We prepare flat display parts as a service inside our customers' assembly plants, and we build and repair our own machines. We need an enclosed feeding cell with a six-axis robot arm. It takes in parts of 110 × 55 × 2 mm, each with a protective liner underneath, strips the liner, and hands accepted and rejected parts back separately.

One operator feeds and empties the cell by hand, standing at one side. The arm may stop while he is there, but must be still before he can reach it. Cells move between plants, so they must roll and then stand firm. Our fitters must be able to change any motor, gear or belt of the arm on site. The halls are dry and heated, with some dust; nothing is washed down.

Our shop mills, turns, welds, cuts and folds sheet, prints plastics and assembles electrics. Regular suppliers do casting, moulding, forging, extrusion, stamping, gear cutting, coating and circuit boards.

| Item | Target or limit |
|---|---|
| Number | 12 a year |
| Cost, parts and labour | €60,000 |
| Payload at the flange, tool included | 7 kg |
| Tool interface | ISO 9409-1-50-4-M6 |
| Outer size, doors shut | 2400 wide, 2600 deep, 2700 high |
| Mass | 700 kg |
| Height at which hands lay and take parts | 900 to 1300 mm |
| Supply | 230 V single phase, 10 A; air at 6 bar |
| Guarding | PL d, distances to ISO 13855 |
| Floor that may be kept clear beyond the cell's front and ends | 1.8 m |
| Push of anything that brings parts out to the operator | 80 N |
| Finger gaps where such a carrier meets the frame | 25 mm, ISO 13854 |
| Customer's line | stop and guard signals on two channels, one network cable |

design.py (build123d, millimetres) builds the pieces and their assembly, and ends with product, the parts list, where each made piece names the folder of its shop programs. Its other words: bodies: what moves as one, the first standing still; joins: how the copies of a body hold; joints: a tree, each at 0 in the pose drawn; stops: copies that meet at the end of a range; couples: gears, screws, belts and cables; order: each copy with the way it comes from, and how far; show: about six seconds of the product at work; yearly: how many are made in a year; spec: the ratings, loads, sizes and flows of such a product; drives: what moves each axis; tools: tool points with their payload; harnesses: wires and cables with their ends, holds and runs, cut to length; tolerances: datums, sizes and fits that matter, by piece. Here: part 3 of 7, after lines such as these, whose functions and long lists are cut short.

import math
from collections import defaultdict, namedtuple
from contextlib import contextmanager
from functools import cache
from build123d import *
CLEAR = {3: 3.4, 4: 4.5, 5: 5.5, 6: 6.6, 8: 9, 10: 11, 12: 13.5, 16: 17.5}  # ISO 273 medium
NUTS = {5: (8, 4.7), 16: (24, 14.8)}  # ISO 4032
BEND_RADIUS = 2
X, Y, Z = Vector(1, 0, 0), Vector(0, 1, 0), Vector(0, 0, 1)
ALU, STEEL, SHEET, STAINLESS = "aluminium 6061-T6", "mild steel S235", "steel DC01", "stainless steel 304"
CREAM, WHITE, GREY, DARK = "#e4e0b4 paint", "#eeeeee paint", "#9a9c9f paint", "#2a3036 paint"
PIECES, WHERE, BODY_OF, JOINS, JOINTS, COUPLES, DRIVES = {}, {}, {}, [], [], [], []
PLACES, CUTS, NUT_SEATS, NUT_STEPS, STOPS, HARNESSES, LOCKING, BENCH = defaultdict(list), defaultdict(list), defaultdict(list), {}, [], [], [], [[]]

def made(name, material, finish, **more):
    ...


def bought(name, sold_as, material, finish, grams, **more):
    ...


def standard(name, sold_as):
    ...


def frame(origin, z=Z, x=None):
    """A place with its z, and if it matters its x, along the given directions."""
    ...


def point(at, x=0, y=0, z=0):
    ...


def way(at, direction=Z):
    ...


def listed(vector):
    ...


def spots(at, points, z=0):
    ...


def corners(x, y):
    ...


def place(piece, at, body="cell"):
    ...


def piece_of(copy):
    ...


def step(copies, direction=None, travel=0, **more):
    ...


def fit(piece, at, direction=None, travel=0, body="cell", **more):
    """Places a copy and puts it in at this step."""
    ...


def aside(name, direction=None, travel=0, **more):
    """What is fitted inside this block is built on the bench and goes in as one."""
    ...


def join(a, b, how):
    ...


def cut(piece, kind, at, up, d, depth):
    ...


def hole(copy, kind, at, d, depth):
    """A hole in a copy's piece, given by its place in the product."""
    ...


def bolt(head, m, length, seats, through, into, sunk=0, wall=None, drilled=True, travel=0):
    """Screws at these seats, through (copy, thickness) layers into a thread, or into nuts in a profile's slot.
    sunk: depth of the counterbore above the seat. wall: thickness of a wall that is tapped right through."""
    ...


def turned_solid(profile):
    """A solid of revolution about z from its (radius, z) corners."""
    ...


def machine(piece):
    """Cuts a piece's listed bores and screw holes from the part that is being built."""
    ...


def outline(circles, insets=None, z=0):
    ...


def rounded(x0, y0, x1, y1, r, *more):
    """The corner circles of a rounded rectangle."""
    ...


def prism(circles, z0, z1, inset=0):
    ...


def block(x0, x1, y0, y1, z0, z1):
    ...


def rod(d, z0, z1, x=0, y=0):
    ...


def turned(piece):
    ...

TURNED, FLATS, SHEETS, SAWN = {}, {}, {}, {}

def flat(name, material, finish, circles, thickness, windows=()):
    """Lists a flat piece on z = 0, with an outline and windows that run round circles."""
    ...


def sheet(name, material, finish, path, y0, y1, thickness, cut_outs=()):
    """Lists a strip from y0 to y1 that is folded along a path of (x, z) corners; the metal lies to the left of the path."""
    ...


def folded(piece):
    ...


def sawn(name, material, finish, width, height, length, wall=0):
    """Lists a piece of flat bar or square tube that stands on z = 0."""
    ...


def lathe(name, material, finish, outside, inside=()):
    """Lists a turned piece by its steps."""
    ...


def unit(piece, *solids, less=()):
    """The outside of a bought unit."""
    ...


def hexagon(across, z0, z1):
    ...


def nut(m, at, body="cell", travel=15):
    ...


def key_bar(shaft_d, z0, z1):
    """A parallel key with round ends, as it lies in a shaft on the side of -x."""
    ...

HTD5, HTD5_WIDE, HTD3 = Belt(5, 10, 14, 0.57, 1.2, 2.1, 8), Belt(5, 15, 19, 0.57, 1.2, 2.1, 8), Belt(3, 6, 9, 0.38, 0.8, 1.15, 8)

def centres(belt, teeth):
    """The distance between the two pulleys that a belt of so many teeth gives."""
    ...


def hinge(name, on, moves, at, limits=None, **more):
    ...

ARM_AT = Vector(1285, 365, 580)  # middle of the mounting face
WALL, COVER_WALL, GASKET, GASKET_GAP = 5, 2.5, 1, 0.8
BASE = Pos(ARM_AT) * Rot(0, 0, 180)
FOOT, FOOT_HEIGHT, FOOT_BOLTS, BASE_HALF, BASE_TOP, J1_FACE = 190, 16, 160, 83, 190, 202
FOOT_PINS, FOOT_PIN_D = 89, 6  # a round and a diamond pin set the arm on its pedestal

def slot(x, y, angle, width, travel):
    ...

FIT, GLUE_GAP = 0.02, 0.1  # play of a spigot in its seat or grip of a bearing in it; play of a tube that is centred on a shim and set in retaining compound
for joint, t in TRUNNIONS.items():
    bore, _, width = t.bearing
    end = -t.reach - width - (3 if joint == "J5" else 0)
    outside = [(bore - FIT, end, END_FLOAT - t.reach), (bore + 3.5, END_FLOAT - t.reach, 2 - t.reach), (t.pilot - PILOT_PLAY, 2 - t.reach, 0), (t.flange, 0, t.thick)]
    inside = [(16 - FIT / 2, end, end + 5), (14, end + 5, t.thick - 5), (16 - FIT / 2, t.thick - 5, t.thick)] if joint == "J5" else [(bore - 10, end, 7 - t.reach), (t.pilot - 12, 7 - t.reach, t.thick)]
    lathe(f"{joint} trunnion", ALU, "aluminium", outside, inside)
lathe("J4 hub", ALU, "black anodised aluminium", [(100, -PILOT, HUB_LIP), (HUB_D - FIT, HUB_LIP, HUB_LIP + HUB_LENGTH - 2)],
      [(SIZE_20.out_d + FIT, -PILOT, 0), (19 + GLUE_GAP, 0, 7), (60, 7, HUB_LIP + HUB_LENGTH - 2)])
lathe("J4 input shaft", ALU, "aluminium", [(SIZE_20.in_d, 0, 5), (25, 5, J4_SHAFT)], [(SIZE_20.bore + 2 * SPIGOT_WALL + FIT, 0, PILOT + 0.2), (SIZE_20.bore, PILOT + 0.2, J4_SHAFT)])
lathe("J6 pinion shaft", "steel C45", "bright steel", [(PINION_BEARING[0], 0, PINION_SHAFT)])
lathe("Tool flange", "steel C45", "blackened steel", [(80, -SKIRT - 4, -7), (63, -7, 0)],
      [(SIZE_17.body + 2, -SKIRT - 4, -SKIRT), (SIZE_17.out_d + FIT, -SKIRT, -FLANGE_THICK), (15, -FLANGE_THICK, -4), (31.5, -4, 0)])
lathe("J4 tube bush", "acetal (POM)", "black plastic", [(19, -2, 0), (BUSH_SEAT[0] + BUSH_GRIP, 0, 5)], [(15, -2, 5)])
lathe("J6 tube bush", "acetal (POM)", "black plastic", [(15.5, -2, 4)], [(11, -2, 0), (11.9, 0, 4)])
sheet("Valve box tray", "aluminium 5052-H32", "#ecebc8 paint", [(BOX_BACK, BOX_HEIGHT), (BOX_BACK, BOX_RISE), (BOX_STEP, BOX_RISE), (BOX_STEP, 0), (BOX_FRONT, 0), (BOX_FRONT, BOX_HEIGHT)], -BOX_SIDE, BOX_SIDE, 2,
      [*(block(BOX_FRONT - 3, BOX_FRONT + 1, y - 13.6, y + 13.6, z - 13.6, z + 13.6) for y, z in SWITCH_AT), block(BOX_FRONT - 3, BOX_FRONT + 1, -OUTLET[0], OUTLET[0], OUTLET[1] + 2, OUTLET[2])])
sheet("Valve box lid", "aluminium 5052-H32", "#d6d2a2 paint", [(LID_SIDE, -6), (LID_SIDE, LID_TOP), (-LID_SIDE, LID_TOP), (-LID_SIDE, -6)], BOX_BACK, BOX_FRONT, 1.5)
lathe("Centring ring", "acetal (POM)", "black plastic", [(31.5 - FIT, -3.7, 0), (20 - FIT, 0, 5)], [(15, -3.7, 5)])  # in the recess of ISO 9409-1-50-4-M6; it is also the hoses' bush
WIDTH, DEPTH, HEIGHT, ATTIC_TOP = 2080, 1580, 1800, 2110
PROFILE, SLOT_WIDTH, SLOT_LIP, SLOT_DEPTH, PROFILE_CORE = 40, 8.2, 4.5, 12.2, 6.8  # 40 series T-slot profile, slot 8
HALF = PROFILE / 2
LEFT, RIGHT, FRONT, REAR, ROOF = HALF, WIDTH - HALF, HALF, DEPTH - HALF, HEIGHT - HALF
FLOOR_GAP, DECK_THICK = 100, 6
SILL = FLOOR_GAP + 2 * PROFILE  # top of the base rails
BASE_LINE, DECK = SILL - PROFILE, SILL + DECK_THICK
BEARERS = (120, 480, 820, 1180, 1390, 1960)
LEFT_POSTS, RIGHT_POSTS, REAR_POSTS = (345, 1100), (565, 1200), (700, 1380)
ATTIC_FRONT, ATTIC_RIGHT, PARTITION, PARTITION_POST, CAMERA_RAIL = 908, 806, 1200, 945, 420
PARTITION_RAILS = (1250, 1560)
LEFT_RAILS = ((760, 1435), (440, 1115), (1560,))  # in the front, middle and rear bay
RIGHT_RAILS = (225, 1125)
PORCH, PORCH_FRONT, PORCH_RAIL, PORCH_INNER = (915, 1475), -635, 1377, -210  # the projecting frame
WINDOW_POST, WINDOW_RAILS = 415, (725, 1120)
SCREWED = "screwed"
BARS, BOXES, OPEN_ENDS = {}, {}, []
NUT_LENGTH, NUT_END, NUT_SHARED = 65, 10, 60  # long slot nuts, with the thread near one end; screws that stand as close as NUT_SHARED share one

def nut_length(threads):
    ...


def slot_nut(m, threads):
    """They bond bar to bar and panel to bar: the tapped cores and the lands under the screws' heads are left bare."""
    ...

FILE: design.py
def load_nuts():
    """Puts the nuts in each bar's slots, each with its long end to the side where the slot is free."""
    for copy, seats in NUT_SEATS.items():
        slots = defaultdict(list)
        for m, at in seats:
            x, y, z = (round(v, 1) for v in (WHERE[copy].inverse() * at).position)
            slots[x, y].append((round(z), m, at))
        for (x, y), screws in slots.items():
            groups = []
            for z, m, at in sorted(screws, key=lambda s: s[0]):
                if groups and groups[-1][1] == m and z - groups[-1][0][-1] <= NUT_SHARED:
                    groups[-1][0].append(z)
                else:
                    groups.append(([z], m, at))
            crossing = [c.at[2] for c in CUTS[piece_of(copy)] if c.kind == "clear" and (Vector(c.at) - Vector(x, y, c.at[2])).cross(Vector(c.up)).length < 1]
            free_to = BARS[piece_of(copy)][1]
            for places, m, at in reversed(groups):
                threads = [z - places[0] for z in places]
                turned_round = places[0] - NUT_END + nut_length(threads) > min([free_to, *(z - NUT_END for z in crossing if z > places[-1])])
                free_to = places[-1] + NUT_END - nut_length(threads) if turned_round else places[0] - NUT_END
                NUT_STEPS[copy].append(place(slot_nut(m, threads), at * Pos(threads[-1], 0, 0) * Rot(0, 0, 180) if turned_round else at))


BRACKETS = {"Corner bracket": (40, 52), "Large corner bracket": (60, 96)}  # leg and grams; the large one stands in the hidden corners
for name, (leg, grams) in BRACKETS.items():
    bought(name, f"die-cast corner bracket {leg} x {leg} x 36 for T-slot profile", "aluminium", "aluminium", grams)


def make_corner_bracket(piece):
    leg = BRACKETS[piece][0]
    with BuildPart() as part:
        with BuildSketch(Plane.XZ):
            Polygon((0, 0), (leg, 0), (leg, 6), (6, leg), (0, leg), align=None)
        extrude(amount=18, both=True)
        add(block(6, leg + 1, -14.5, 14.5, 6, leg + 1), mode=Mode.SUBTRACT)
        machine(piece)
    return part.part


def bar_at(spot):
    """The bar that fills this place."""
    return next((copy for copy, (low, high) in BOXES.items() if all(a < v < b for a, v, b in zip(low, spot, high))), None)


def bracket(corner, along, up, against=None, large=False):
    """A bracket in a corner: one leg lies along a bar, the other stands against a second bar or a tapped plate."""
    at = frame(corner, up, along)
    name = "Large corner bracket" if large else "Corner bracket"
    piece = fit(name, at, (along + up).normalized(), 30)
    for leg, normal, other in ((along, up, None), (up, along, against)):
        foot = corner + leg * BRACKETS[name][0] / 2
        bolt("Button", 8, 16, [frame(foot + normal * 6, normal)], [(piece, 6)], other or bar_at(foot - normal), wall=10 if other else None)


def cores(copy, end):
    wide = way(WHERE[copy], X)
    return [end] if BARS[piece_of(copy)][0] == 1 else [end - wide * HALF, end + wide * HALF]


def butt_joint(copy, end, out, through, how):
    """Screws through the slot of the bar that is met into the tapped cores, or brackets on the sides given."""
    for side in how if isinstance(how, tuple) else (how,):
        if side is SCREWED:
            low, high = BOXES[through]
            across = abs((high - low).dot(out))
            for core in cores(copy, end):
                hole(through, "clear", frame(core + out * across, out), 13.5, SLOT_LIP)
            seats = [frame(core + out * (across - SLOT_DEPTH), out) for core in cores(copy, end)]
            length = 45 if across < 50 else 90
            bolt("Cap", 8, length, seats, [(through, across - SLOT_DEPTH)], copy, travel=length + 15)
        else:
            feet = cores(copy, end)
            for foot in [max(feet, key=side.dot)] if abs(side.dot(way(WHERE[copy], X))) > 0.5 else feet:
                bracket(foot + side * HALF, -out, side, large=len(feet) > 1)


def bar(name, start, end, come, wide=None, held=(SCREWED, SCREWED), turn=0):
    """A sawn bar, loaded with its nuts on the bench and fixed wherever its ends, or those of earlier bars, now meet.
    wide: the direction of the 80 mm side of a double bar. turn: about its length, where its holes face the other way."""
    start, end = Vector(start), Vector(end)
    along, length = (end - start).normalized(), round((end - start).length, 1)
    if name not in BARS:
        made(name, "aluminium 6063-T6", "aluminium")
        BARS[name] = (1 if wide is None else 2, length)
    at = frame(start, along, wide) * Rot(0, 0, turn)
    with aside(f"{name} {len(PLACES[name]) + 1} with nuts", come, 90):
        copy = fit(name, at)
        NUT_STEPS[copy] = []
        BENCH[-1].append({"put": NUT_STEPS[copy], "from": listed(along), "travel": length + 10})
    far = [point(at, s * BARS[name][0] * HALF, s * HALF, length * (s > 0)) for s in (-1, 1)]
    BOXES[copy] = Vector(*map(min, *far)), Vector(*map(max, *far))
    OPEN_ENDS.extend(e for e in ((copy, start, -along, held[0]), (copy, end, along, held[1])) if e[3] is not None)
    for entry in list(OPEN_ENDS):
        through = bar_at(entry[1] + entry[2])
        if through:
            OPEN_ENDS.remove(entry)
            butt_joint(*entry[:3], through, entry[3])
    return copy


def tidy(steps):
    """The order of assembly, without the bench work for bars that get no nuts."""
    result = []
    for entry in steps:
        if result and "group" in result[-1] and not result[-1]["steps"][-1].get("put", True):
            entry = {**entry, "put": result.pop()["steps"][0]["put"]}
        result.append({**entry, "steps": tidy(entry["steps"])} if "group" in entry else entry)
    return result


def to_bars(head, m, length, seats, copy, thickness, drilled=True, play=0):
    """Screws through a piece into the slot nuts of whichever bars lie under these seats."""
    for into in dict.fromkeys(bar_at(point(seat, z=-thickness - 1)) for seat in seats):
        bolt(head, m, length, [s for s in seats if bar_at(point(s, z=-thickness - 1)) == into], [(copy, thickness), (None, play)], into, drilled=drilled)


# ---------------------------------------------------------------- Base, castors and deck
CASTOR_PLATE, CASTOR_PLATE_THICK, FOOT_AT, CASTOR_AT, CASTOR_HEIGHT = (290, 160), 10, (80, 80), (228, 85), 88
CASTOR_PLATE_SCREWS = [(70, HALF), (165, HALF), (270, HALF), (HALF, 70), (HALF, 140)]
flat("Left castor plate", STEEL, CREAM, rounded(0, 0, *CASTOR_PLATE, 3), CASTOR_PLATE_THICK)
flat("Right castor plate", STEEL, CREAM, rounded(-CASTOR_PLATE[0], 0, 0, CASTOR_PLATE[1], 3), CASTOR_PLATE_THICK)
flat("Deck", STEEL, CREAM, rounded(50, 45, WIDTH - 50, DEPTH - 45, 3), DECK_THICK)
bought("Castor fork", "swivel castor, cast nylon wheel 63 x 38, 88 high, 400 kg", "steel", "zinc steel", 600)
bought("Castor wheel", "swivel castor, cast nylon wheel 63 x 38, 88 high, 400 kg", "PA6", "black plastic", 130)
bought("Levelling foot", "levelling foot M16 x 110, pad 80", "steel", "zinc steel", 560, threads=[{"male": True, "d": 16, "pitch": 2, "from": [0, 0, 30], "to": [0, 0, 135]}])
CASTOR_AXLE = frame((22, 0, 31.5 - CASTOR_HEIGHT), Y)


def make_castor_fork():
    cheeks = [prism([(22, 31.5 - CASTOR_HEIGHT, 11), (14, -22, 6), (-14, -22, 6)], y, y + 3).moved(Plane.XZ.location) for y in (-23, 20)]
    return unit("Castor fork", prism(rounded(-38, -38, 38, 38, 6), -3, 0), rod(60, -18, -3), *cheeks, rod(10, -23, 23).moved(CASTOR_AXLE), hexagon(16, -29, -23).moved(CASTOR_AXLE), hexagon(16, 23, 29).moved(CASTOR_AXLE))


def make_castor_wheel():
    return unit("Castor wheel", turned_solid([(5.05, -19), (28, -19), (31.5, -15), (31.5, 15), (28, 19), (5.05, 19)]).moved(CASTOR_AXLE))


def make_levelling_foot():
    return unit("Levelling foot", turned_solid([(0, 0), (40, 0), (40, 6), (14, 18), (8, 18), (8, 135), (0, 135)]), hexagon(24, 18, 30))


def build_base():
    span = (PROFILE, DEPTH - PROFILE)
    bar("Base rear rail", (0, REAR, BASE_LINE), (WIDTH, REAR, BASE_LINE), Z, Z, (None, None))
    sides = (("Base left rail", LEFT, X), ("Base right rail", RIGHT, -X))
    for name, x, _ in sides:
        bar(name, (x, span[0], BASE_LINE), (x, span[1], BASE_LINE), Z, Z, (None, None))
    bar("Base front rail", (0, FRONT, BASE_LINE), (WIDTH, FRONT, BASE_LINE), -Y, Z, (None, None))
    for _, x, inward in sides:
        for y, along in zip(span, (Y, -Y)):
            bracket(Vector(x, y, BASE_LINE + HALF) + inward * HALF, along, inward, large=True)
    for x in BEARERS:
        bar("Base bearer", (x, span[0], BASE_LINE), (x, span[1], BASE_LINE), Z, Z)
    deck = fit("Deck", Pos(0, 0, SILL), Z, 20)
    to_bars("Button", 8, 16, [Pos(x, y, DECK) for x in (BEARERS[0], BEARERS[2], BEARERS[-1]) for y in (290, 1000, 1490)], deck, DECK_THICK)
    return deck


def build_castors():
    for k, (x, y) in enumerate(((0, 0), (WIDTH, 0), (WIDTH, DEPTH), (0, DEPTH))):
        at, hand = Pos(x, y, FLOOR_GAP - CASTOR_PLATE_THICK) * Rot(0, 0, 180 * (k // 2)), -1 if k % 2 else 1
        swivel, stem = (at * Pos(hand * a, b, 0) for a, b in (CASTOR_AT, FOOT_AT))
        with aside(f"corner {k + 1}", -Z, 50):
            base = fit("Left castor plate" if hand > 0 else "Right castor plate", at)
            fork, _ = step([place(name, swivel * Rot(0, 0, -90)) for name in ("Castor fork", "Castor wheel")], -Z, 10)
            for side in (-29, 29):
                bolt("Button", 6, 12, spots(swivel * Rot(180, 0, 0), [(side, -29), (side, 29)], 3), [(fork, 3)], base, wall=CASTOR_PLATE_THICK)
            hole(base, "tap", stem * Rot(180, 0, 0), 16, CASTOR_PLATE_THICK)
            with aside(f"foot {k + 1}", -Z, 50):
                fit("Levelling foot", stem * Pos(0, 0, CASTOR_PLATE_THICK - FLOOR_GAP))
                nut(16, stem * Pos(0, 0, -NUTS[16][1]), travel=70)
        to_bars("Cap", 8, 20, [at * frame((hand * a, b, 0), -Z) for a, b in CASTOR_PLATE_SCREWS], base, CASTOR_PLATE_THICK)


# ---------------------------------------------------------------- Posts and rails
SPLICE_Z, SPLICE_THICK = 1455, 6  # the left front post is in two lengths
flat("Splice plate", ALU, "aluminium", rounded(-HALF, -36, HALF, 36, 2), SPLICE_THICK)


def build_posts(deck):
    under_roof = HEIGHT - PROFILE
    bar("Left front post", (LEFT, FRONT, SILL), (LEFT, FRONT, SPLICE_Z), Z, held=((SCREWED, X, Y), None))
    bar("Left front post head", (LEFT, FRONT, SPLICE_Z), (LEFT, FRONT, HEIGHT), Z, held=(None, None))
    at = frame((PROFILE, FRONT, SPLICE_Z), X, Y)
    to_bars("Button", 8, 16, spots(at, [(0, -22), (0, 22)], SPLICE_THICK), fit("Splice plate", at, X, 20), SPLICE_THICK)
    bar("Right front post", (RIGHT, FRONT, SILL), (RIGHT, FRONT, HEIGHT), Z, held=(SCREWED, None))
    bar("Right rear post", (RIGHT, REAR, SILL), (RIGHT, REAR, HEIGHT), Z, held=(SCREWED, None))
    bar("Left rear post", (LEFT, REAR, SILL), (LEFT, REAR, ATTIC_TOP), Z, held=(SCREWED, None))
    for name, y in zip(("Left wide post", "Left duct post"), LEFT_POSTS):
        bar(name, (LEFT, y, SILL), (LEFT, y, under_roof), Z, Y)
    for name, y in zip(("Right middle post", "Right partition post"), RIGHT_POSTS):
        bar(name, (RIGHT, y, SILL), (RIGHT, y, under_roof), Z)
    for x in REAR_POSTS:
        bar("Rear post", (x, REAR, SILL), (x, REAR, under_roof), Z)
    post = bar("Partition post", (PARTITION_POST, PARTITION, DECK), (PARTITION_POST, PARTITION, under_roof), Z, held=(None, SCREWED))
    bolt("Cap", 8, 35, [frame((PARTITION_POST, PARTITION, SILL), -Z)], [(deck, DECK_THICK)], post)


LEFT_BAYS = list(zip((PROFILE, *(y + PROFILE for y in LEFT_POSTS)), (*(y - PROFILE for y in LEFT_POSTS), DEPTH - PROFILE)))
RIGHT_BAYS = list(zip((PROFILE, *(y + HALF for y in RIGHT_POSTS)), (*(y - HALF for y in RIGHT_POSTS), DEPTH - PROFILE)))


def build_rails():
    for name, (y0, y1), levels in zip(("Left front rail", "Left middle rail", "Left rear rail"), LEFT_BAYS, LEFT_RAILS):
        for z in levels:
            bar(name, (LEFT, y0, z), (LEFT, y1, z), -X)
    y0, y1 = RIGHT_BAYS[0]
    for z in RIGHT_RAILS:
        bar("Right rail", (RIGHT, y0, z), (RIGHT, y1, z), X)
    for z in PARTITION_RAILS:
        bar("Partition rail", (PARTITION_POST + HALF, PARTITION, z), (WIDTH - PROFILE, PARTITION, z), -Y)
    x0, x1, y0, y1 = PROFILE, WIDTH - PROFILE, PROFILE, DEPTH - PROFILE
    bar("Roof front rail", (x0, FRONT, ROOF), (x1, FRONT, ROOF), Z, held=((SCREWED, -Z), SCREWED))
    bar("Roof rear rail", (x0, REAR, ROOF), (x1, REAR, ROOF), Z)
    bar("Roof left rail", (LEFT, y0, ROOF), (LEFT, y1, ROOF), Z, held=(-Z, None))
    bar("Roof right rail", (RIGHT, y0, ROOF), (RIGHT, y1, ROOF), Z, held=(None, None))
    for corner, along, up in (((x0, y1), -Y, X), ((x1, y1), -Y, -X), ((x1, y0), Y, -X)):
        bracket(Vector(*corner, ROOF), along, up, large=True)
    bar("Roof camera rail", (x0, CAMERA_RAIL, ROOF), (x1, CAMERA_RAIL, ROOF), Z)
    bar("Roof attic rail", (x0, ATTIC_FRONT, ROOF), (x1, ATTIC_FRONT, ROOF), Z, held=(None, SCREWED))
    bracket(Vector(x0, ATTIC_FRONT - HALF, ROOF), X, -Y, large=True)
    bar("Roof partition rail", (x0, PARTITION, ROOF), (x1, PARTITION, ROOF), Z, held=(SCREWED, None))
    bracket(Vector(x1, PARTITION + HALF, ROOF), -X, Y, large=True)


def build_attic():
    """The upper compartment over the left rear corner."""
    top, (x0, x1), (y0, y1) = ATTIC_TOP - HALF, (PROFILE, ATTIC_RIGHT - HALF), (ATTIC_FRONT + HALF, DEPTH - PROFILE)
    for x, y, turn in ((LEFT, ATTIC_FRONT, 180), (ATTIC_RIGHT, ATTIC_FRONT, 0), (ATTIC_RIGHT, REAR, 0)):
        bar("Attic post", (x, y, HEIGHT), (x, y, ATTIC_TOP), Z, held=(SCREWED, None), turn=turn)
    for y in (ATTIC_FRONT, REAR):
        bar("Attic cross rail", (x0, y, top), (x1, y, top), Z)
    for x, inward in ((LEFT, X), (ATTIC_RIGHT, -X)):
        bar("Attic side rail", (x, y0, top), (x, y1, top), Z, held=(None, None))
        for y, along in ((y0, Y), (y1, -Y)):
            bracket(Vector(x, y, top) + inward * HALF, along, inward, large=True)


def build_porch():
    """The frame that stands out in front, round the right tray station."""
    inner = PORCH_FRONT + HALF
    for x, outward in zip(PORCH, (-X, X)):
        bar("Porch bottom rail", (x, 0, BASE_LINE), (x, inner, BASE_LINE), -Y, Z, (outward, SCREWED))
        bar("Porch top rail", (x, 0, ROOF), (x, inner, ROOF), -Y, held=((SCREWED, outward), SCREWED))
        bar("Porch post", (x, PORCH_FRONT, FLOOR_GAP), (x, PORCH_FRONT, HEIGHT), -Y, held=(None, None))
        bar("Porch middle rail", (x, inner, PORCH_RAIL), (x, PORCH_INNER + HALF, PORCH_RAIL), outward, held=((SCREWED, -Z), None))
    x0, x1 = PORCH[0] + HALF, PORCH[1] - HALF
    bar("Short beam", (x0, PORCH_FRONT, BASE_LINE), (x1, PORCH_FRONT, BASE_LINE), -Y, Z, (None, None))
    bar("Porch head rail", (x0, PORCH_FRONT, ROOF), (x1, PORCH_FRONT, ROOF), -Y, held=(None, None))
    for x, along in ((x0, X), (x1, -X)):
        for z in (BASE_LINE + HALF, ROOF):
            bracket(Vector(x, inner, z), along, Y, large=True)


PANE_GRIP, PANE_THICK = 12, 6
GLAZING = rounded(PROFILE - PANE_GRIP, WINDOW_RAILS[0] + PROFILE - SLOT_DEPTH, WINDOW_POST - PROFILE + PANE_GRIP, WINDOW_RAILS[1] - PROFILE + PANE_GRIP, 5)
flat("Window pane", "acrylic", "clear", [(x, y, r - 1.5) for x, y, r in GLAZING], PANE_THICK)
bought("Glazing channel", "rubber glazing channel for a 6 mm pane in slot 8, 1400 long", "rubber EPDM", "grey rubber", 45)


def make_glazing_channel():
    lip = (SLOT_WIDTH - PANE_THICK) / 2
    inside = [(x + math.copysign(7, GLAZING[2][0] + GLAZING[0][0] - 2 * x), y + math.copysign(7, GLAZING[2][1] + GLAZING[0][1] - 2 * y), r) for x, y, r in GLAZING]
    return unit("Glazing channel", prism(GLAZING, -lip, PANE_THICK + lip), less=[prism(GLAZING, 0, PANE_THICK, 1.5), prism(inside, -5, 10)])


def build_window():
    for z in WINDOW_RAILS:
        bar("Window rail", (PROFILE, FRONT, z), (WINDOW_POST - PROFILE, FRONT, z), -Y, Z)
    at = frame((0, FRONT + PANE_THICK / 2, 0), -Y)
    with aside("window pane", X, 380):
        fit("Window pane", at)
        fit("Glazing channel", at, in_place="wound")  # it is pushed onto the edge
    bar("Window post", (WINDOW_POST, FRONT, WINDOW_RAILS[0] - PROFILE), (WINDOW_POST, FRONT, WINDOW_RAILS[1] + PROFILE), X, X, (None, None))


# ---------------------------------------------------------------- Panels: flush pans with two flanges, screwed from inside
PANEL, PANEL_FLANGE, PANEL_GAP, PANEL_PLAY = 1.2, 32, 1, 0.4  # the play of each flange takes the coat and the brake's scatter, and closes as the flange is screwed up


def panel(name, low, high, inward, across, short=0, cut_outs=()):
    """Fills the opening between two corners on the outer face; the flanges lie on the bars that bound it along "across".
    short: how far they stop before the corners, where brackets stand."""
    low, high = Vector(low), Vector(high)
    at = frame((low + high) / 2, inward, across)
    x, y = abs((high - low).dot(across)) / 2 - PANEL_PLAY, abs((high - low).dot(way(at, Y))) / 2 - PANEL_GAP
    if name not in SHEETS:
        edge = x - BEND_RADIUS - PANEL
        notches = [block(a, a + 10, b, b + short + 1, -1, 50) for a in (edge, -edge - 10) for b in (y - short, -y - 1) if short]
        sheet(name, SHEET, CREAM, [(-x, PANEL_FLANGE), (-x, 0), (x, 0), (x, PANEL_FLANGE)], -y, y, PANEL, [*notches, *cut_outs])
    copy = fit(name, at, -inward, 50)
    outer = y - 100 if short else max(y - 70, 45)
    rows = (-outer, 0, outer) if y > 600 else (-outer, outer)
    for s in (-1, 1):
        to_bars("Button", 5, 12, [at * frame((s * (x - PANEL), row, HALF), X * -s) for row in rows], copy, PANEL, play=PANEL_PLAY)
    return copy


def build_roof():
    edges = [PROFILE, *(y + s * HALF for y in (CAMERA_RAIL, ATTIC_FRONT, PARTITION) for s in (-1, 1)), DEPTH - PROFILE]
    names = ("Roof front panel", "Roof middle panel", "Roof attic panel", "Roof rear panel")
    return [panel(name, (PROFILE, y0, HEIGHT), (WIDTH - PROFILE, y1, HEIGHT), -Z, Y, 65) for name, y0, y1 in zip(names, edges[::2], edges[1::2])]


def build_partition():
    low, high = PARTITION_RAILS
    for name, z0, z1 in (("Partition lower panel", low + HALF, high - HALF), ("Partition upper panel", high + HALF, HEIGHT - PROFILE)):
        panel(name, (PARTITION_POST + HALF, PARTITION - HALF, z0), (WIDTH - PROFILE, PARTITION - HALF, z1), Y, Z)


def rear_panel(bay):
    posts = [LEFT, *REAR_POSTS, RIGHT]
    panel("Rear panel", (posts[bay] + HALF, DEPTH, SILL), (posts[bay + 1] - HALF, DEPTH, HEIGHT - PROFILE), -Y, X)


# The middle rear bay is a door to the cabinet and the liner peeler. Its switch holds it shut, and stops the cell when it is pulled open
DOOR_GAP, DOOR_SWING, HINGE_OUT, HINGE_LEAF, HINGE_HALF, HINGE_LEVELS, PULL_Z, PULL_SPAN, SWITCH_Z = 4, 120, 8, 6, 32, (400, 970, 1540), 1000, 120, 430
DOOR_X, DOOR_Z = (REAR_POSTS[0] + HALF + DOOR_GAP, REAR_POSTS[1] - HALF - DOOR_GAP), (DECK + DOOR_GAP, HEIGHT - PROFILE - DOOR_GAP)
DOOR_SWITCH, SWITCH_SCREWS, UNIT_FOOT = frame((REAR_POSTS[1], DEPTH - PROFILE, SWITCH_Z), -Y), [(0, -18), (0, 18)], 6
DOOR_HINGE, GUARD_SWITCH = f"screw-on hinge 80 x {2 * HINGE_HALF} for T-slot profile, with stop at {DOOR_SWING} degrees", "coded magnetic safety switch 24 V, two contacts, with 30 N holding magnet and actuator"
sheet("Rear door", SHEET, CREAM, [(DOOR_X[0], PANEL_FLANGE), (DOOR_X[0], 0), (DOOR_X[1], 0), (DOOR_X[1], PANEL_FLANGE)], *DOOR_Z, PANEL)
bought("Hinge frame leaf", DOOR_HINGE, "zinc alloy", "black paint", 140)
bought("Hinge door leaf", DOOR_HINGE, "zinc alloy", "black paint", 100)
bought("Door pull", f"bow handle, {PULL_SPAN} between its M5 threads", "aluminium", "black anodised aluminium", 55)
bought("Door switch", GUARD_SWITCH, "PBT", "black plastic", 120)
bought("Door actuator", GUARD_SWITCH, "PBT", "black plastic", 70)


def make_hinge_frame_leaf():
    face, knuckle = HINGE_LEAF - HINGE_OUT, HINGE_HALF / 2
    stop = block(8, 20, face, 20, -HINGE_HALF, HINGE_HALF).moved(Rot(0, 0, DOOR_SWING)) & block(-15, 0, face, 30, -HINGE_HALF, HINGE_HALF)
    ends = [solid for z in (-HINGE_HALF, knuckle) for solid in (rod(12, z, z + knuckle), block(-9, 0, -6, face, z, z + knuckle))]
    return unit("Hinge frame leaf", block(-40, -8.5, -HINGE_OUT, face, -HINGE_HALF, HINGE_HALF), block(-15, -8.5, face, 6, -HINGE_HALF, HINGE_HALF), stop, *ends, rod(6, -HINGE_HALF, HINGE_HALF))


def make_hinge_door_leaf():
    face, knuckle = HINGE_LEAF - HINGE_OUT, HINGE_HALF / 2 - 0.05
    return unit("Hinge door leaf", block(7, 40, -HINGE_OUT, face, -HINGE_HALF, HINGE_HALF), block(0, 7, -6, face, -knuckle, knuckle), rod(12, -knuckle, knuckle), less=[rod(6.06, -HINGE_HALF, HINGE_HALF)])


def make_door_pull():
    half = PULL_SPAN / 2
    bow = prism(rounded(-half - 6, -20, half + 6, 40, 16), -6, 6) - prism(rounded(6 - half, -30, half - 6, 30, 6), -6, 6)
    return unit("Door pull", (bow & block(-100, 100, 0, 50, -6, 6)).moved(Rot(90, 0, 0)))


def make_door_switch():
    return unit("Door switch", prism(rounded(-62, -35, 16, 35, 4), 0, 14), less=[rod(11, UNIT_FOOT, 14, x, y) for x, y in SWITCH_SCREWS])


def make_door_actuator():
    return unit("Door actuator", prism(rounded(-60, -30, -34, 30, 4), PANEL - PROFILE, 0))


def build_rear_door():
    axes = [Pos(DOOR_X[0] - DOOR_GAP / 2, DEPTH + HINGE_OUT, z) for z in HINGE_LEVELS]
    switch = fit("Door switch", DOOR_SWITCH, -Y, 20)
    to_bars("Button", 5, 16, spots(DOOR_SWITCH, SWITCH_SCREWS, UNIT_FOOT), switch, UNIT_FOOT)
    leaves = []
    with aside("rear door", Y, 60):
        door = fit("Rear door", frame((0, DEPTH, 0), -Y), body="rear door")
        for at in axes:
            leaves.append(step([place("Hinge frame leaf", at), place("Hinge door leaf", at, "rear door")], Y, 20))
            bolt("Button", 6, 8, [at * frame((28, -HINGE_OUT - PANEL, z), -Y) for z in (-18, 18)], [(door, PANEL)], leaves[-1][1], wall=HINGE_LEAF)
        at = frame((DOOR_X[1] - 50, DEPTH, PULL_Z), Y, Z)
        pull = fit("Door pull", at, Y, 10, "rear door")
        bolt("Button", 5, 12, [at * frame((s * PULL_SPAN / 2, 0, -PANEL), -Z) for s in (-1, 1)], [(door, PANEL)], pull)
        actuator = fit("Door actuator", DOOR_SWITCH, -Y, 10, "rear door")
        bolt("Button", 4, 10, [DOOR_SWITCH * frame((-47, y, -PROFILE), -Z) for y in (-20, 20)], [(door, PANEL)], actuator)
    for at, (fixed, _) in zip(axes, leaves):
        to_bars("Button", 5, 16, [at * frame((-HALF - DOOR_GAP / 2, HINGE_LEAF - HINGE_OUT, z), Y) for z in (-18, 18)], fixed, HINGE_LEAF)
    hinge("rear door", "cell", "rear door", axes[1], [0, DOOR_SWING], holds_by=[switch, actuator])
    STOPS.extend({"joint": "rear door", "at": angle, "between": pair} for angle, pair in ((0, [actuator, switch]), (DOOR_SWING, leaves[1][::-1])))


def right_panel(bay):
    name, (y0, y1) = ("Right front panel", "Right middle panel", "Right rear panel")[bay], RIGHT_BAYS[bay]
    panel(name, (WIDTH, y0, SILL if bay else RIGHT_RAILS[1] + HALF), (WIDTH, y1, HEIGHT - PROFILE), -X, Y)


def build_left_panels():
    top = HEIGHT - PROFILE
    (front, middle, rear), (a, b, c) = LEFT_BAYS, LEFT_RAILS
    for name, (y0, y1), z0, z1 in (("Left front panel", front, a[0] + HALF, a[1] - HALF), ("Left lower panel", middle, b[0] + HALF, b[1] - HALF), ("Left upper panel", middle, b[1] + HALF, top),
                                   ("Left tall panel", rear, SILL, c[0] - HALF), ("Left small panel", rear, c[0] + HALF, top)):
        panel(name, (0, y0, z0), (0, y1, z1), X, Y)


def build_attic_panels():
    y0, y1, x1, top = ATTIC_FRONT + HALF, DEPTH - PROFILE, ATTIC_RIGHT - HALF, ATTIC_TOP - PROFILE
    for x, inward in ((0, X), (ATTIC_RIGHT + HALF, -X)):
        panel("Attic side panel", (x, y0, HEIGHT + PANEL_GAP), (x, y1, top), inward, Y)
    panel("Attic rear panel", (PROFILE, DEPTH, HEIGHT), (x1, DEPTH, top), -Y, X)
    return panel("Attic roof panel", (PROFILE, y0, ATTIC_TOP), (x1, y1, ATTIC_TOP), -Z, Y, 65)


# ================================================================ Pedestal and deck covers
PEDESTAL_TUBE, PEDESTAL_FOOT, PEDESTAL_BOLTS = 150, 16, (BEARERS[4] - BEARERS[3]) / 2
PEDESTAL_PLATE, PEDESTAL_TOP, PEDESTAL_SEAT = 20, 19, FOOT + 10  # the arm's seat is milled across the plate after welding
PEDESTAL_CLAMPS = corners(60, 111)  # holes that hold it on the mill
flat("Pedestal foot", STEEL, CREAM, rounded(-125, -105, 125, 105, 4), PEDESTAL_FOOT)
flat("Pedestal top", STEEL, CREAM, rounded(-120, -120, 120, 120, 4), PEDESTAL_PLATE)
for x, y in PEDESTAL_CLAMPS:
    cut("Pedestal top", "clear", (x, y, PEDESTAL_PLATE), Z, CLEAR[6], PEDESTAL_PLATE)
sawn("Pedestal column", STEEL, CREAM, PEDESTAL_TUBE, PEDESTAL_TUBE, ARM_AT.Z - DECK - PEDESTAL_FOOT - PEDESTAL_TOP, 5)
standard("Washer M8", "ISO7089 M8")
for shape in ("Round", "Diamond"):
    bought(f"{shape} pin", f"{shape.lower()} locating pin, hardened, head {FOOT_PIN_D} g6 x 10, shank {FOOT_PIN_D} m6 x 12", "alloy steel", "bright steel", 4.5)


def make_locating_pin(diamond):
    r = FOOT_PIN_D / 2 - 0.01
    flanks = [block(r - 0.7, r + 2, -r, r, 0, 10).moved(Rot(0, 0, angle)) for angle in (60, 120, 240, 300)]
    return unit("Locating pin", rod(FOOT_PIN_D, -12, 0), turned_solid([(0, 0), (r, 0), (r, 7), (r - 1, 10), (0, 10)]), less=flanks if diamond else ())


def build_pedestal(deck):
    at = Pos(ARM_AT.X, ARM_AT.Y, DECK)
    with aside("pedestal", Z, 20):
        foot = fit("Pedestal foot", at)
        column = fit("Pedestal column", at * Pos(0, 0, PEDESTAL_FOOT), Z, 10)
        top = fit("Pedestal top", Pos(ARM_AT) * Pos(0, 0, -PEDESTAL_TOP), Z, 10)
    for name, y in (("Round pin", -FOOT_PINS), ("Diamond pin", FOOT_PINS)):
        hole(top, "ream", BASE * Pos(0, y, 0), FOOT_PIN_D, PEDESTAL_TOP)
        join(fit(name, BASE * Pos(0, y, 0), Z, 15), top, "glue")  # a light drive fit, set in retaining compound
    join(foot, column, "weld")
    join(top, column, "weld")
    for x in (-PEDESTAL_BOLTS, PEDESTAL_BOLTS):
        seats = spots(at, [(x, y) for y in (-85, 0, 85)], PEDESTAL_FOOT)
        step([place("Washer M8", seat) for seat in seats], Z, 5)
        bolt("Cap", 8, 35, [seat * Pos(0, 0, 1.6) for seat in seats], [(None, 1.6), (foot, PEDESTAL_FOOT), (deck, DECK_THICK)], bar_at(point(at, x, 0, -20)))
    return top


def hat(width, height, flange):
    return [(-width / 2 - flange, 0), (1.5 - width / 2, 0), (1.5 - width / 2, height - 1.5), (width / 2 - 1.5, height - 1.5), (width / 2 - 1.5, 0), (width / 2 + flange, 0)]


# Cable covers on the deck: where each starts, the way it runs, its length, width and height, and the places of its screws
DECK_COVERS = {"Front cable cover": ((330, 167), X, 900, 124, 110, (40, 360, 610, 875), STAINLESS, "chrome"), "Middle cable cover": ((560, 485), X, 560, 80, 70, (30, 170, 530), STAINLESS, "chrome"),
               "Left cable cover": ((242, 195), Y, 405, 114, 100, (110, 245, 385), STAINLESS, "chrome"), "Rear cable cover": ((930, 595), X, 400, 40, 70, (30, 370), SHEET, "#4a4a4e paint")}
COVER_DOOR, TRIM_GRIP, TRIM_WALL = (690, 848, 100), 6, 1.5  # the opening in the front cover's front wall: from, to, height
LEFT_COVER_SLOPE, LEFT_COVER_DOOR, LEFT_COVER_NOTCH = 35, (265, 360, 85), (80, 16)  # the arm's conduit crosses it by a door in each wall; the network cable leaves by the notch
LEFT_COVER_WIDTH, LEFT_COVER_HEIGHT = DECK_COVERS["Left cable cover"][3:5]
SLOPE_FOOT = BEND_RADIUS + 2  # the walls are cut on the slant between their bends
SLOPE_LENGTH = (LEFT_COVER_HEIGHT - 2 * SLOPE_FOOT) / math.sin(math.radians(LEFT_COVER_SLOPE))
SLOPE = Pos(0, 0, SLOPE_FOOT) * Rot(LEFT_COVER_SLOPE, 0, 0)
flat("Left cover end", STAINLESS, "chrome", rounded(-LEFT_COVER_WIDTH / 2, 0, LEFT_COVER_WIDTH / 2, SLOPE_LENGTH, 1), 1.5)


def cover_door(more):
    start, stop, height = COVER_DOOR
    return block(40, 100, start - more, stop + more, -1, height + more)


def left_cover_cuts():
    (start, stop, height), (length, low) = LEFT_COVER_DOOR, LEFT_COVER_NOTCH
    slant = block(-100, 100, -50, SLOPE_LENGTH + 200, 0, 200).moved(SLOPE) & block(-100, 100, 0, point(SLOPE, y=SLOPE_LENGTH).Y, 0, 200)
    return [slant, block(-100, 100, start, stop, -1, height), block(40, 100, -1, length, -1, low)]


COVER_CUTS = {"Front cable cover": [cover_door(0)], "Left cable cover": left_cover_cuts()}
for name, (_, _, length, width, height, _, material, look) in DECK_COVERS.items():
    section = hat(width, height, 20)
    sheet(name, material, look, section if width > height else section[2:], 0, length, 1.5, COVER_CUTS.get(name, ()))  # the narrow one is open at the back
COVER_TRIMS = {"Front cable cover": ("Front cover trim", 360), "Middle cable cover": ("Middle cover trim", 210)}
for name, length in COVER_TRIMS.values():
    bought(name, f"edge protector strip with adhesive in its groove, for 1.5 mm sheet, {length} long", "rubber", "black rubber", round(0.03 * length), flexible=True)


def make_front_cover_trim():
    wall = DECK_COVERS["Front cable cover"][3] / 2
    with BuildPart() as trim:
        add(cover_door(TRIM_GRIP) & block(wall - 1.5 - TRIM_WALL, wall + TRIM_WALL, 0, 1000, 4, 200))
        add([cover_door(-TRIM_WALL), folded("Front cable cover")], mode=Mode.SUBTRACT)
    return trim.part


def make_middle_cover_trim():
    _, _, length, width, height, *_ = DECK_COVERS["Middle cable cover"]
    with BuildPart() as trim:
        add(block(-width / 2 - TRIM_WALL, width / 2 + TRIM_WALL, length - TRIM_GRIP, length + TRIM_WALL, 4, height + TRIM_WALL))
        add([block(1.5 + TRIM_WALL - width / 2, width / 2 - 1.5 - TRIM_WALL, 0, 1000, 0, height - 1.5 - TRIM_WALL), folded("Middle cable cover")], mode=Mode.SUBTRACT)
    return trim.part


def build_deck_covers(deck):
    for name, ((x, y), along, _, width, height, rows, *_) in DECK_COVERS.items():
        at = frame((x, y, DECK), Z, along.cross(Z))
        if name == "Left cable cover":
            with aside("left cable cover", Z, 120):
                cover = fit(name, at)
                join(fit("Left cover end", at * SLOPE, way(at * SLOPE), 10), cover, "weld")
        else:
            cover = fit(name, at, Z, 120)
        bolt("Button", 6, 8, spots(at, [(s * (width / 2 + 11), row) for s in (-1, 1)[width < height:] for row in rows], 1.5), [(cover, 1.5)], deck, wall=DECK_THICK)
        if name in COVER_TRIMS:
            join(fit(COVER_TRIMS[name][0], at, in_place="wound"), cover, "glue")  # it is pushed onto the edge


RISER_AT, RISER_WIDTH, RISER_DEPTH, RISER_HEIGHT, RISER_HOLE = Vector(1465, 235, DECK), 115, 145, 368, (205, 240)
RISER = frame(RISER_AT + Z * 3, -Y)


def riser_hole(more):
    """The opening round the left front edge."""
    low, high = RISER_HOLE
    return block(-5, 55 + more, low - more, high + more, -35 - more, 5)


sheet("Cable riser", SHEET, CREAM, [(20, -RISER_DEPTH), (0, -RISER_DEPTH), (0, 0), (RISER_WIDTH, 0), (RISER_WIDTH, 20 - RISER_WIDTH)][::-1], 0, RISER_HEIGHT, 1.5, [riser_hole(0)])
flat("Riser foot", STEEL, CREAM, rounded(-2, -2, RISER_WIDTH + 25, RISER_DEPTH + 2, 2), 3)
bought("Edge trim", "edge protector strip for 1.5 mm sheet, 300 long", "rubber", "black rubber", 9, flexible=True)

def make_edge_trim():
    with BuildPart() as trim:
        add(riser_hole(6) & block(-1.5, 100, 0, 400, -100, 1.5))
        add([riser_hole(-1.5), block(3, 100, 0, 400, -100, -3), folded("Cable riser")], mode=Mode.SUBTRACT)
    return trim.part


def build_riser(deck):
    with aside("riser", -Y, 20):
        foot = fit("Riser foot", Pos(RISER_AT))
        riser = fit("Cable riser", RISER, Z, 10)
        join(riser, foot, "weld")
        fit("Edge trim", RISER, in_place="wound")  # it is pushed onto the edge
    bolt("Button", 6, 12, spots(Pos(RISER_AT), [(RISER_WIDTH + 14, y) for y in (20, RISER_DEPTH - 20)], 3), [(foot, 3)], deck, wall=DECK_THICK)


# ================================================================ Conveyor and its stand
NEAR_PLATE, FAR_PLATE, SIDE_PLATE = 560, 645, 10  # x of each plate's left face
BELT_X, BELT_WIDTH, BELT_THICK = (NEAR_PLATE + SIDE_PLATE + FAR_PLATE) / 2, 70, 2
INSIDE = FAR_PLATE - NEAR_PLATE - SIDE_PLATE
DRUM_D, DRUM_Z, NOSE_Y, TAIL_Y = 140, 1093, -460, 470
NOSE_R, PLATE_TOP, NEAR_END, FAR_END, FAR_FRONT = 74, 1199, 555, 620, -545
BED_SCREWS, BED_SCREW_Z, GUIDE_SCREWS, GUIDE_SCREW_Z = [249 - 103 * k for k in range(7)], 1113, [349 - 102 * k for k in range(6)], 1180.5
STAND_Y, STAND_Z, STAND_LEG, REAR_STAND_Y, REAR_LEG = LEFT_POSTS[0] + HALF, WINDOW_RAILS[1], 455, 590, 870
STAND_TIES, STAND_RAIL = (745, 945), 685
DRUM_BEARING, AXLE_BEARING, AXLE_STUB, DRUM_CROWN, DRUM_FLOAT = (15, 28, 7, 1.5), (20, 47, 14), 12, 0.3, 0.3
DRIVE_TEETH, MOTOR_FACE, DRIVE_X, MOTOR_HALF, GEAR_HEAD, MOTOR_LENGTH = 102, 700, 676.5, 40, 42, 92  # DRIVE_X: where the pulleys' hubs begin
GUARD_R, GUARD_FLOOR, GUARD_DEPTH, GUARD_POSTS = (42, 38), 1.5, 35, (50, 100)  # along the drive, from the drum's axis
RUN_MARKS, RUN_MARK_D, RUN_WINDOW = 70, 16, (10, -3.5)  # the nose sensor counts four holes on this circle in the drum, through a hole in the plate, over the axle's whole take-up
DRIVE_SPAN = centres(HTD5, DRIVE_TEETH)
BELT_MOTOR_Z = DRUM_Z + DRIVE_SPAN  # the motor stands plumb over the drum
PLATE_BOTTOM, NOSE_TOP = DRUM_Z - NOSE_R, DRUM_Z + NOSE_R
RAMP_ANGLE, RAMP_TOP, THROAT, NOSE_PLATE_Y, NOSE_PLATE_SCREWS = 10, -169, 6, (-485, -210), (25, 92)  # the plates' top edges fall gently to the nose plate, which stands THROAT above the near plate's nose
RAMP_FOOT = RAMP_TOP - (PLATE_TOP - NOSE_TOP - THROAT) / math.tan(math.radians(RAMP_ANGLE))
RAMP, RAMP_ROUND = Pos(0, RAMP_FOOT, NOSE_TOP + THROAT) * Rot(RAMP_ANGLE, 0, 0), math.tan(math.radians(RAMP_ANGLE / 2))
RAMP_CREST = (RAMP_TOP + 20 * RAMP_ROUND, PLATE_TOP - 20, 20)
NEAR_STEP = [(*tuple(point(RAMP, 0, 2, -2))[1:], 2), (RAMP_FOOT - 2, NOSE_TOP + 2, -2)]
FAR_STEP = [(RAMP_FOOT - 3 * RAMP_ROUND, NOSE_TOP + THROAT + 3, -3), (FAR_FRONT + 3, NOSE_TOP + THROAT - 3, 3)]
TENSION_SLOT = [slot(NOSE_Y, DRUM_Z, 0, AXLE_STUB + 0.3, 14)]
flat("Near side plate", ALU, "aluminium", [(NOSE_Y, DRUM_Z, NOSE_R), *rounded(0, PLATE_BOTTOM, NEAR_END, PLATE_TOP, 3)[1:3], RAMP_CREST, *NEAR_STEP], SIDE_PLATE, TENSION_SLOT)
flat("Far side plate", ALU, "aluminium", [*rounded(FAR_FRONT, PLATE_BOTTOM, FAR_END, PLATE_TOP, 3)[:3], RAMP_CREST, *FAR_STEP], SIDE_PLATE, TENSION_SLOT)
flat("Stand foot", STEEL, "zinc steel", rounded(345, 310, 725, 420, 4), 10)
flat("Rear stand foot", STEEL, "zinc steel", rounded(REAR_LEG - 110, REAR_STAND_Y - 30, REAR_LEG + 45, REAR_STAND_Y + 75, 4), 10)
flat("Joining plate", ALU, "aluminium", rounded(410, STAND_Z - 110, 555, STAND_Z + 40, 2), 10)
sheet("Nose plate", STAINLESS, "stainless steel", [(NOSE_PLATE_Y[0] - RAMP_FOOT, 0), (0, 0), (NOSE_PLATE_Y[1] - RAMP_FOOT, (NOSE_PLATE_Y[1] - RAMP_FOOT) * math.tan(math.radians(RAMP_ANGLE)))],
      -INSIDE / 2 - SIDE_PLATE, INSIDE / 2 + SIDE_PLATE + 4, 2)
MOTOR_POST, MOTOR_POST_Y, MOTOR_POST_Z, MOTOR_POST_SCREWS, MOTOR_SLOTS, MOTOR_PLATE_DROP = 25, GUARD_R[0] + 14.5, (1145, 1290), (1160, 1186), (-28, 16), 47  # it stands behind the guard; the motor is lifted in the slots to tension its belt
flat("Belt motor plate", ALU, "black anodised aluminium", rounded(-MOTOR_POST_Y - MOTOR_POST / 2, -MOTOR_PLATE_DROP, MOTOR_HALF + 2, MOTOR_HALF + 2, 3), 10, [slot(-MOTOR_POST_Y, z, 90, 7.2, 6) for z in MOTOR_SLOTS])
sawn("Belt motor block", ALU, "#1f7fae paint", GUARD_DEPTH, MOTOR_POST, MOTOR_POST_Z[1] - MOTOR_POST_Z[0])
GUARD_SIDE = [(0, 0, GUARD_R[0]), (DRIVE_SPAN, 0, GUARD_R[1])]
made("Drive guard", "PA12", "black paint")
LID_EDGE = DRIVE_SPAN - MOTOR_PLATE_DROP - 4  # the lid ends under the motor's plate
flat("Drive guard lid", SHEET, "black paint", [(0, 0, GUARD_R[0]), *((LID_EDGE - 3, s * (GUARD_R[1] - 2), 3) for s in (-1, 1))], 1.5)
BED_TOP = DRUM_Z + DRUM_D / 2
GUIDE_HEIGHT, GUIDE_THICK, GUIDE_LOW = 30, 8, BED_TOP + BELT_THICK + 0.5  # the strips and the end stop stand closer to the belt than a part is thick
GUIDE_LEAD_IN = 30  # at each end the inner face falls back to the side plate by this angle, and so leads the parts to the middle of the belt
GUIDE_TAPER = GUIDE_THICK / math.tan(math.radians(GUIDE_LEAD_IN))
sawn("Guide strip", ALU, "black anodised aluminium", GUIDE_HEIGHT, GUIDE_THICK, GUIDE_SCREWS[0] - GUIDE_SCREWS[-1] + 60)
END_STOP_Y, END_STOP_LEG, END_STOP_HALF = 335, 40, INSIDE / 2 + SIDE_PLATE  # the parts queue against it
sheet("End stop", STAINLESS, "stainless steel", [(END_STOP_LEG, 2), (0, 2), (0, GUIDE_LOW - PLATE_TOP)], -END_STOP_HALF, END_STOP_HALF, 2,
      [block(-1, 8, y, y + 30, -50, 5) for y in (INSIDE / 2 - GUIDE_THICK - 0.5, GUIDE_THICK + 0.5 - INSIDE / 2 - 30)])
SPARE_TAPS, SPARE_TAP_Z, FAR_HOLES = (61, -60, -182, -304, -487), 1052, [(-491, 1158), (-518, 1158)]  # between the clips of the near plate, and at the far plate's front
sheet("Slider bed", STAINLESS, "stainless steel", [(INSIDE / 2, -65), (INSIDE / 2, 0), (-INSIDE / 2, 0), (-INSIDE / 2, -65)], BED_SCREWS[-1] - 16, TAIL_Y - DRUM_D / 2 - 5, 1.5)
sheet("Edge channel", STAINLESS, "chrome", [(NEAR_PLATE - 30, 1018), (NEAR_PLATE - 30, 998), (NEAR_PLATE, 998), (NEAR_PLATE, 1034)], FAR_FRONT, 130, 1.5)
lathe("Bed spacer", ALU, "aluminium", [(20, 0, INSIDE - 3)])
lathe("Drive drum", ALU, "aluminium", [(DRUM_D, 1, INSIDE - 1)], [(120, 1, 22), (20, 22, INSIDE - 22), (120, INSIDE - 22, INSIDE - 1)])
lathe("Nose drum", ALU, "aluminium", [(DRUM_D, 1, INSIDE - 1)], [(120, 1, 11), (47 - FIT, 11, 25), (42, 25, INSIDE - 25), (47 - FIT, INSIDE - 25, INSIDE - 11), (120, INSIDE - 11, INSIDE - 1)])
for name in ("Drive drum", "Nose drum"):  # the outer thirds fall away, so that the belt runs in the middle
    rim, third = DRUM_D / 2, INSIDE // 3
    TURNED[name][:4] = [(rim - 1, 1), (rim - DRUM_CROWN, 1.7), (rim, third), (rim, INSIDE - third), (rim - DRUM_CROWN, INSIDE - 1.7), (rim - 1, INSIDE - 1)]
SHAFT_END, SHAFT_SHOULDER = DRIVE_X + HTD5.hub - NEAR_PLATE - SIDE_PLATE, DRUM_BEARING[3] + DRUM_FLOAT
DRIVE_KEY = (SHAFT_END - 26, SHAFT_END - 1)
lathe("Drive shaft", "steel C45", "bright steel", [(15, -6, SHAFT_SHOULDER), (17, SHAFT_SHOULDER, 22), (20 + 2 * FIT, 22, INSIDE - 22), (17, INSIDE - 22, INSIDE - SHAFT_SHOULDER), (15, INSIDE - SHAFT_SHOULDER, SHAFT_END)])
lathe("Nose axle", "steel C45", "bright steel", [(AXLE_STUB, -SIDE_PLATE, DRUM_FLOAT), (20 + FIT / 2, DRUM_FLOAT, INSIDE - DRUM_FLOAT), (AXLE_STUB, INSIDE - DRUM_FLOAT, INSIDE + SIDE_PLATE)])
lathe("Axle sleeve", STAINLESS, "stainless steel", [(25, 0, 11 - DRUM_FLOAT)], [(20.2, 0, 11 - DRUM_FLOAT)])
bought("Drive key", "parallel key DIN 6885 A 5 x 5 x 25", "steel C45", "bright steel", 4.7)
bought("Conveyor belt", "flat conveyor belt, white polyurethane, endless, 70 wide, 2 thick, 2300 long, with a fabric ply that is stretched 0.3%", "polyurethane", "white plastic", 385, flexible=True)
GEAR_MOTOR = "permanent magnet gear motor 90 W, 230 V three-phase, 3000 rpm, 80 mm frame, gear head 50 to 1, 12 N m, keyed shaft"
bought("Gear head", GEAR_MOTOR, "aluminium", "black paint", 850)
bought("Gear motor body", GEAR_MOTOR, "aluminium", "black paint", 950)
bought("Gear motor shaft", GEAR_MOTOR, "steel", "bright steel", 95)


def make_drive_shaft():
    with BuildPart() as shaft:
        add(turned("Drive shaft"))
        add(key_bar(15, *DRIVE_KEY), mode=Mode.SUBTRACT)
    return shaft.part


def make_drive_key():
    return unit("Drive key", key_bar(15, *DRIVE_KEY))


def make_drive_guard():
    with BuildPart() as guard:
        add(prism(GUARD_SIDE, 0, GUARD_DEPTH - 0.5))
        add(prism(GUARD_SIDE, GUARD_FLOOR, GUARD_DEPTH, COVER_WALL), mode=Mode.SUBTRACT)
        add([rod(15, 0, GUARD_DEPTH - 0.5, x) for x in GUARD_POSTS])
        Hole(10, GUARD_DEPTH)
        machine("Drive guard")
    return guard.part


def make_conveyor_belt():
    loop = [(NOSE_Y, DRUM_Z, DRUM_D / 2), (TAIL_Y, DRUM_Z, DRUM_D / 2)]
    with BuildPart() as belt:
        extrude(Face(outline(loop, [-BELT_THICK] * 2), [outline(loop)]), amount=BELT_WIDTH / 2, both=True)
    return belt.part


def make_gear_head():
    return unit("Gear head", prism(rounded(-MOTOR_HALF, -MOTOR_HALF, MOTOR_HALF, MOTOR_HALF, 6), -GEAR_HEAD, 0), less=[rod(14.1, -30, 0)])


def make_gear_motor_body():
    can = [(0, -MOTOR_LENGTH), (MOTOR_HALF - 9, -MOTOR_LENGTH), (MOTOR_HALF - 3, 3 - MOTOR_LENGTH), (MOTOR_HALF - 0.5, 10 - MOTOR_LENGTH), (MOTOR_HALF - 0.5, -GEAR_HEAD), (0, -GEAR_HEAD)]
    outlet = block(-MOTOR_HALF - 2, -20, -2, 22, 12 - MOTOR_LENGTH, 34 - MOTOR_LENGTH)
    return unit("Gear motor body", prism(rounded(-MOTOR_HALF, -MOTOR_HALF, MOTOR_HALF, MOTOR_HALF, 8), -GEAR_HEAD - 8, -GEAR_HEAD), turned_solid(can), outlet)


def make_gear_motor_shaft():
    return unit("Gear motor shaft", rod(14, -29.9, 38), key_bar(14, 11, 36))


def build_stand(deck):
    with aside("stand leg", Z, 20):
        foot = fit("Stand foot", Pos(0, 0, DECK))
        leg = bar("Stand leg", (STAND_LEG, STAND_Y, DECK + 10), (STAND_LEG, STAND_Y, STAND_Z - PROFILE), Z, X, (None, None))
        bolt("Countersunk", 8, 30, [frame(core, -Z) for core in cores(leg, Vector(STAND_LEG, STAND_Y, DECK))], [(foot, 10)], leg)
    bolt("Cap", 6, 20, spots(Pos(0, STAND_Y, DECK + 10), [(x, y) for x in (370, 700) for y in (-38, 38)]), [(foot, 10)], deck, wall=DECK_THICK)
    with aside("rear stand leg", Z, 20):
        foot = fit("Rear stand foot", Pos(0, 0, DECK))
        leg = bar("Rear stand leg", (REAR_LEG, REAR_STAND_Y, DECK + 10), (REAR_LEG, REAR_STAND_Y, STAND_Z - PROFILE), Z, X, (None, SCREWED))
        bolt("Countersunk", 8, 30, [frame(core, -Z) for core in cores(leg, Vector(REAR_LEG, REAR_STAND_Y, DECK))], [(foot, 10)], leg)
    bolt("Cap", 6, 20, spots(Pos(REAR_LEG, REAR_STAND_Y, DECK + 10), [(-90, -12), (-90, 57), (32, 57)]), [(foot, 10)], deck, wall=DECK_THICK)
    return leg


def build_stand_beams():
    for z in STAND_TIES:
        bar("Stand tie", (WINDOW_POST + HALF, PROFILE, z), (WINDOW_POST + HALF, STAND_Y - HALF, z), X, Z)
    bar("Stand rail", (PROFILE, STAND_Y, STAND_RAIL), (STAND_LEG - PROFILE, STAND_Y, STAND_RAIL), Y)
    beam = bar("Short beam", (PROFILE, STAND_Y, STAND_Z), (NEAR_PLATE, STAND_Y, STAND_Z), Z, Z, (Z, None))
    at = frame((0, STAND_Y - HALF, 0), -Y)
    joining = fit("Joining plate", at, -Y, 20)
    rows = [(x, STAND_Z + s * HALF) for x in (430, 480, 530) for s in (-1, 1)] + [(STAND_LEG + s * HALF, STAND_Z - 90) for s in (-1, 1)]
    to_bars("Cap", 8, 20, spots(at, rows, 10), joining, 10)
    return beam
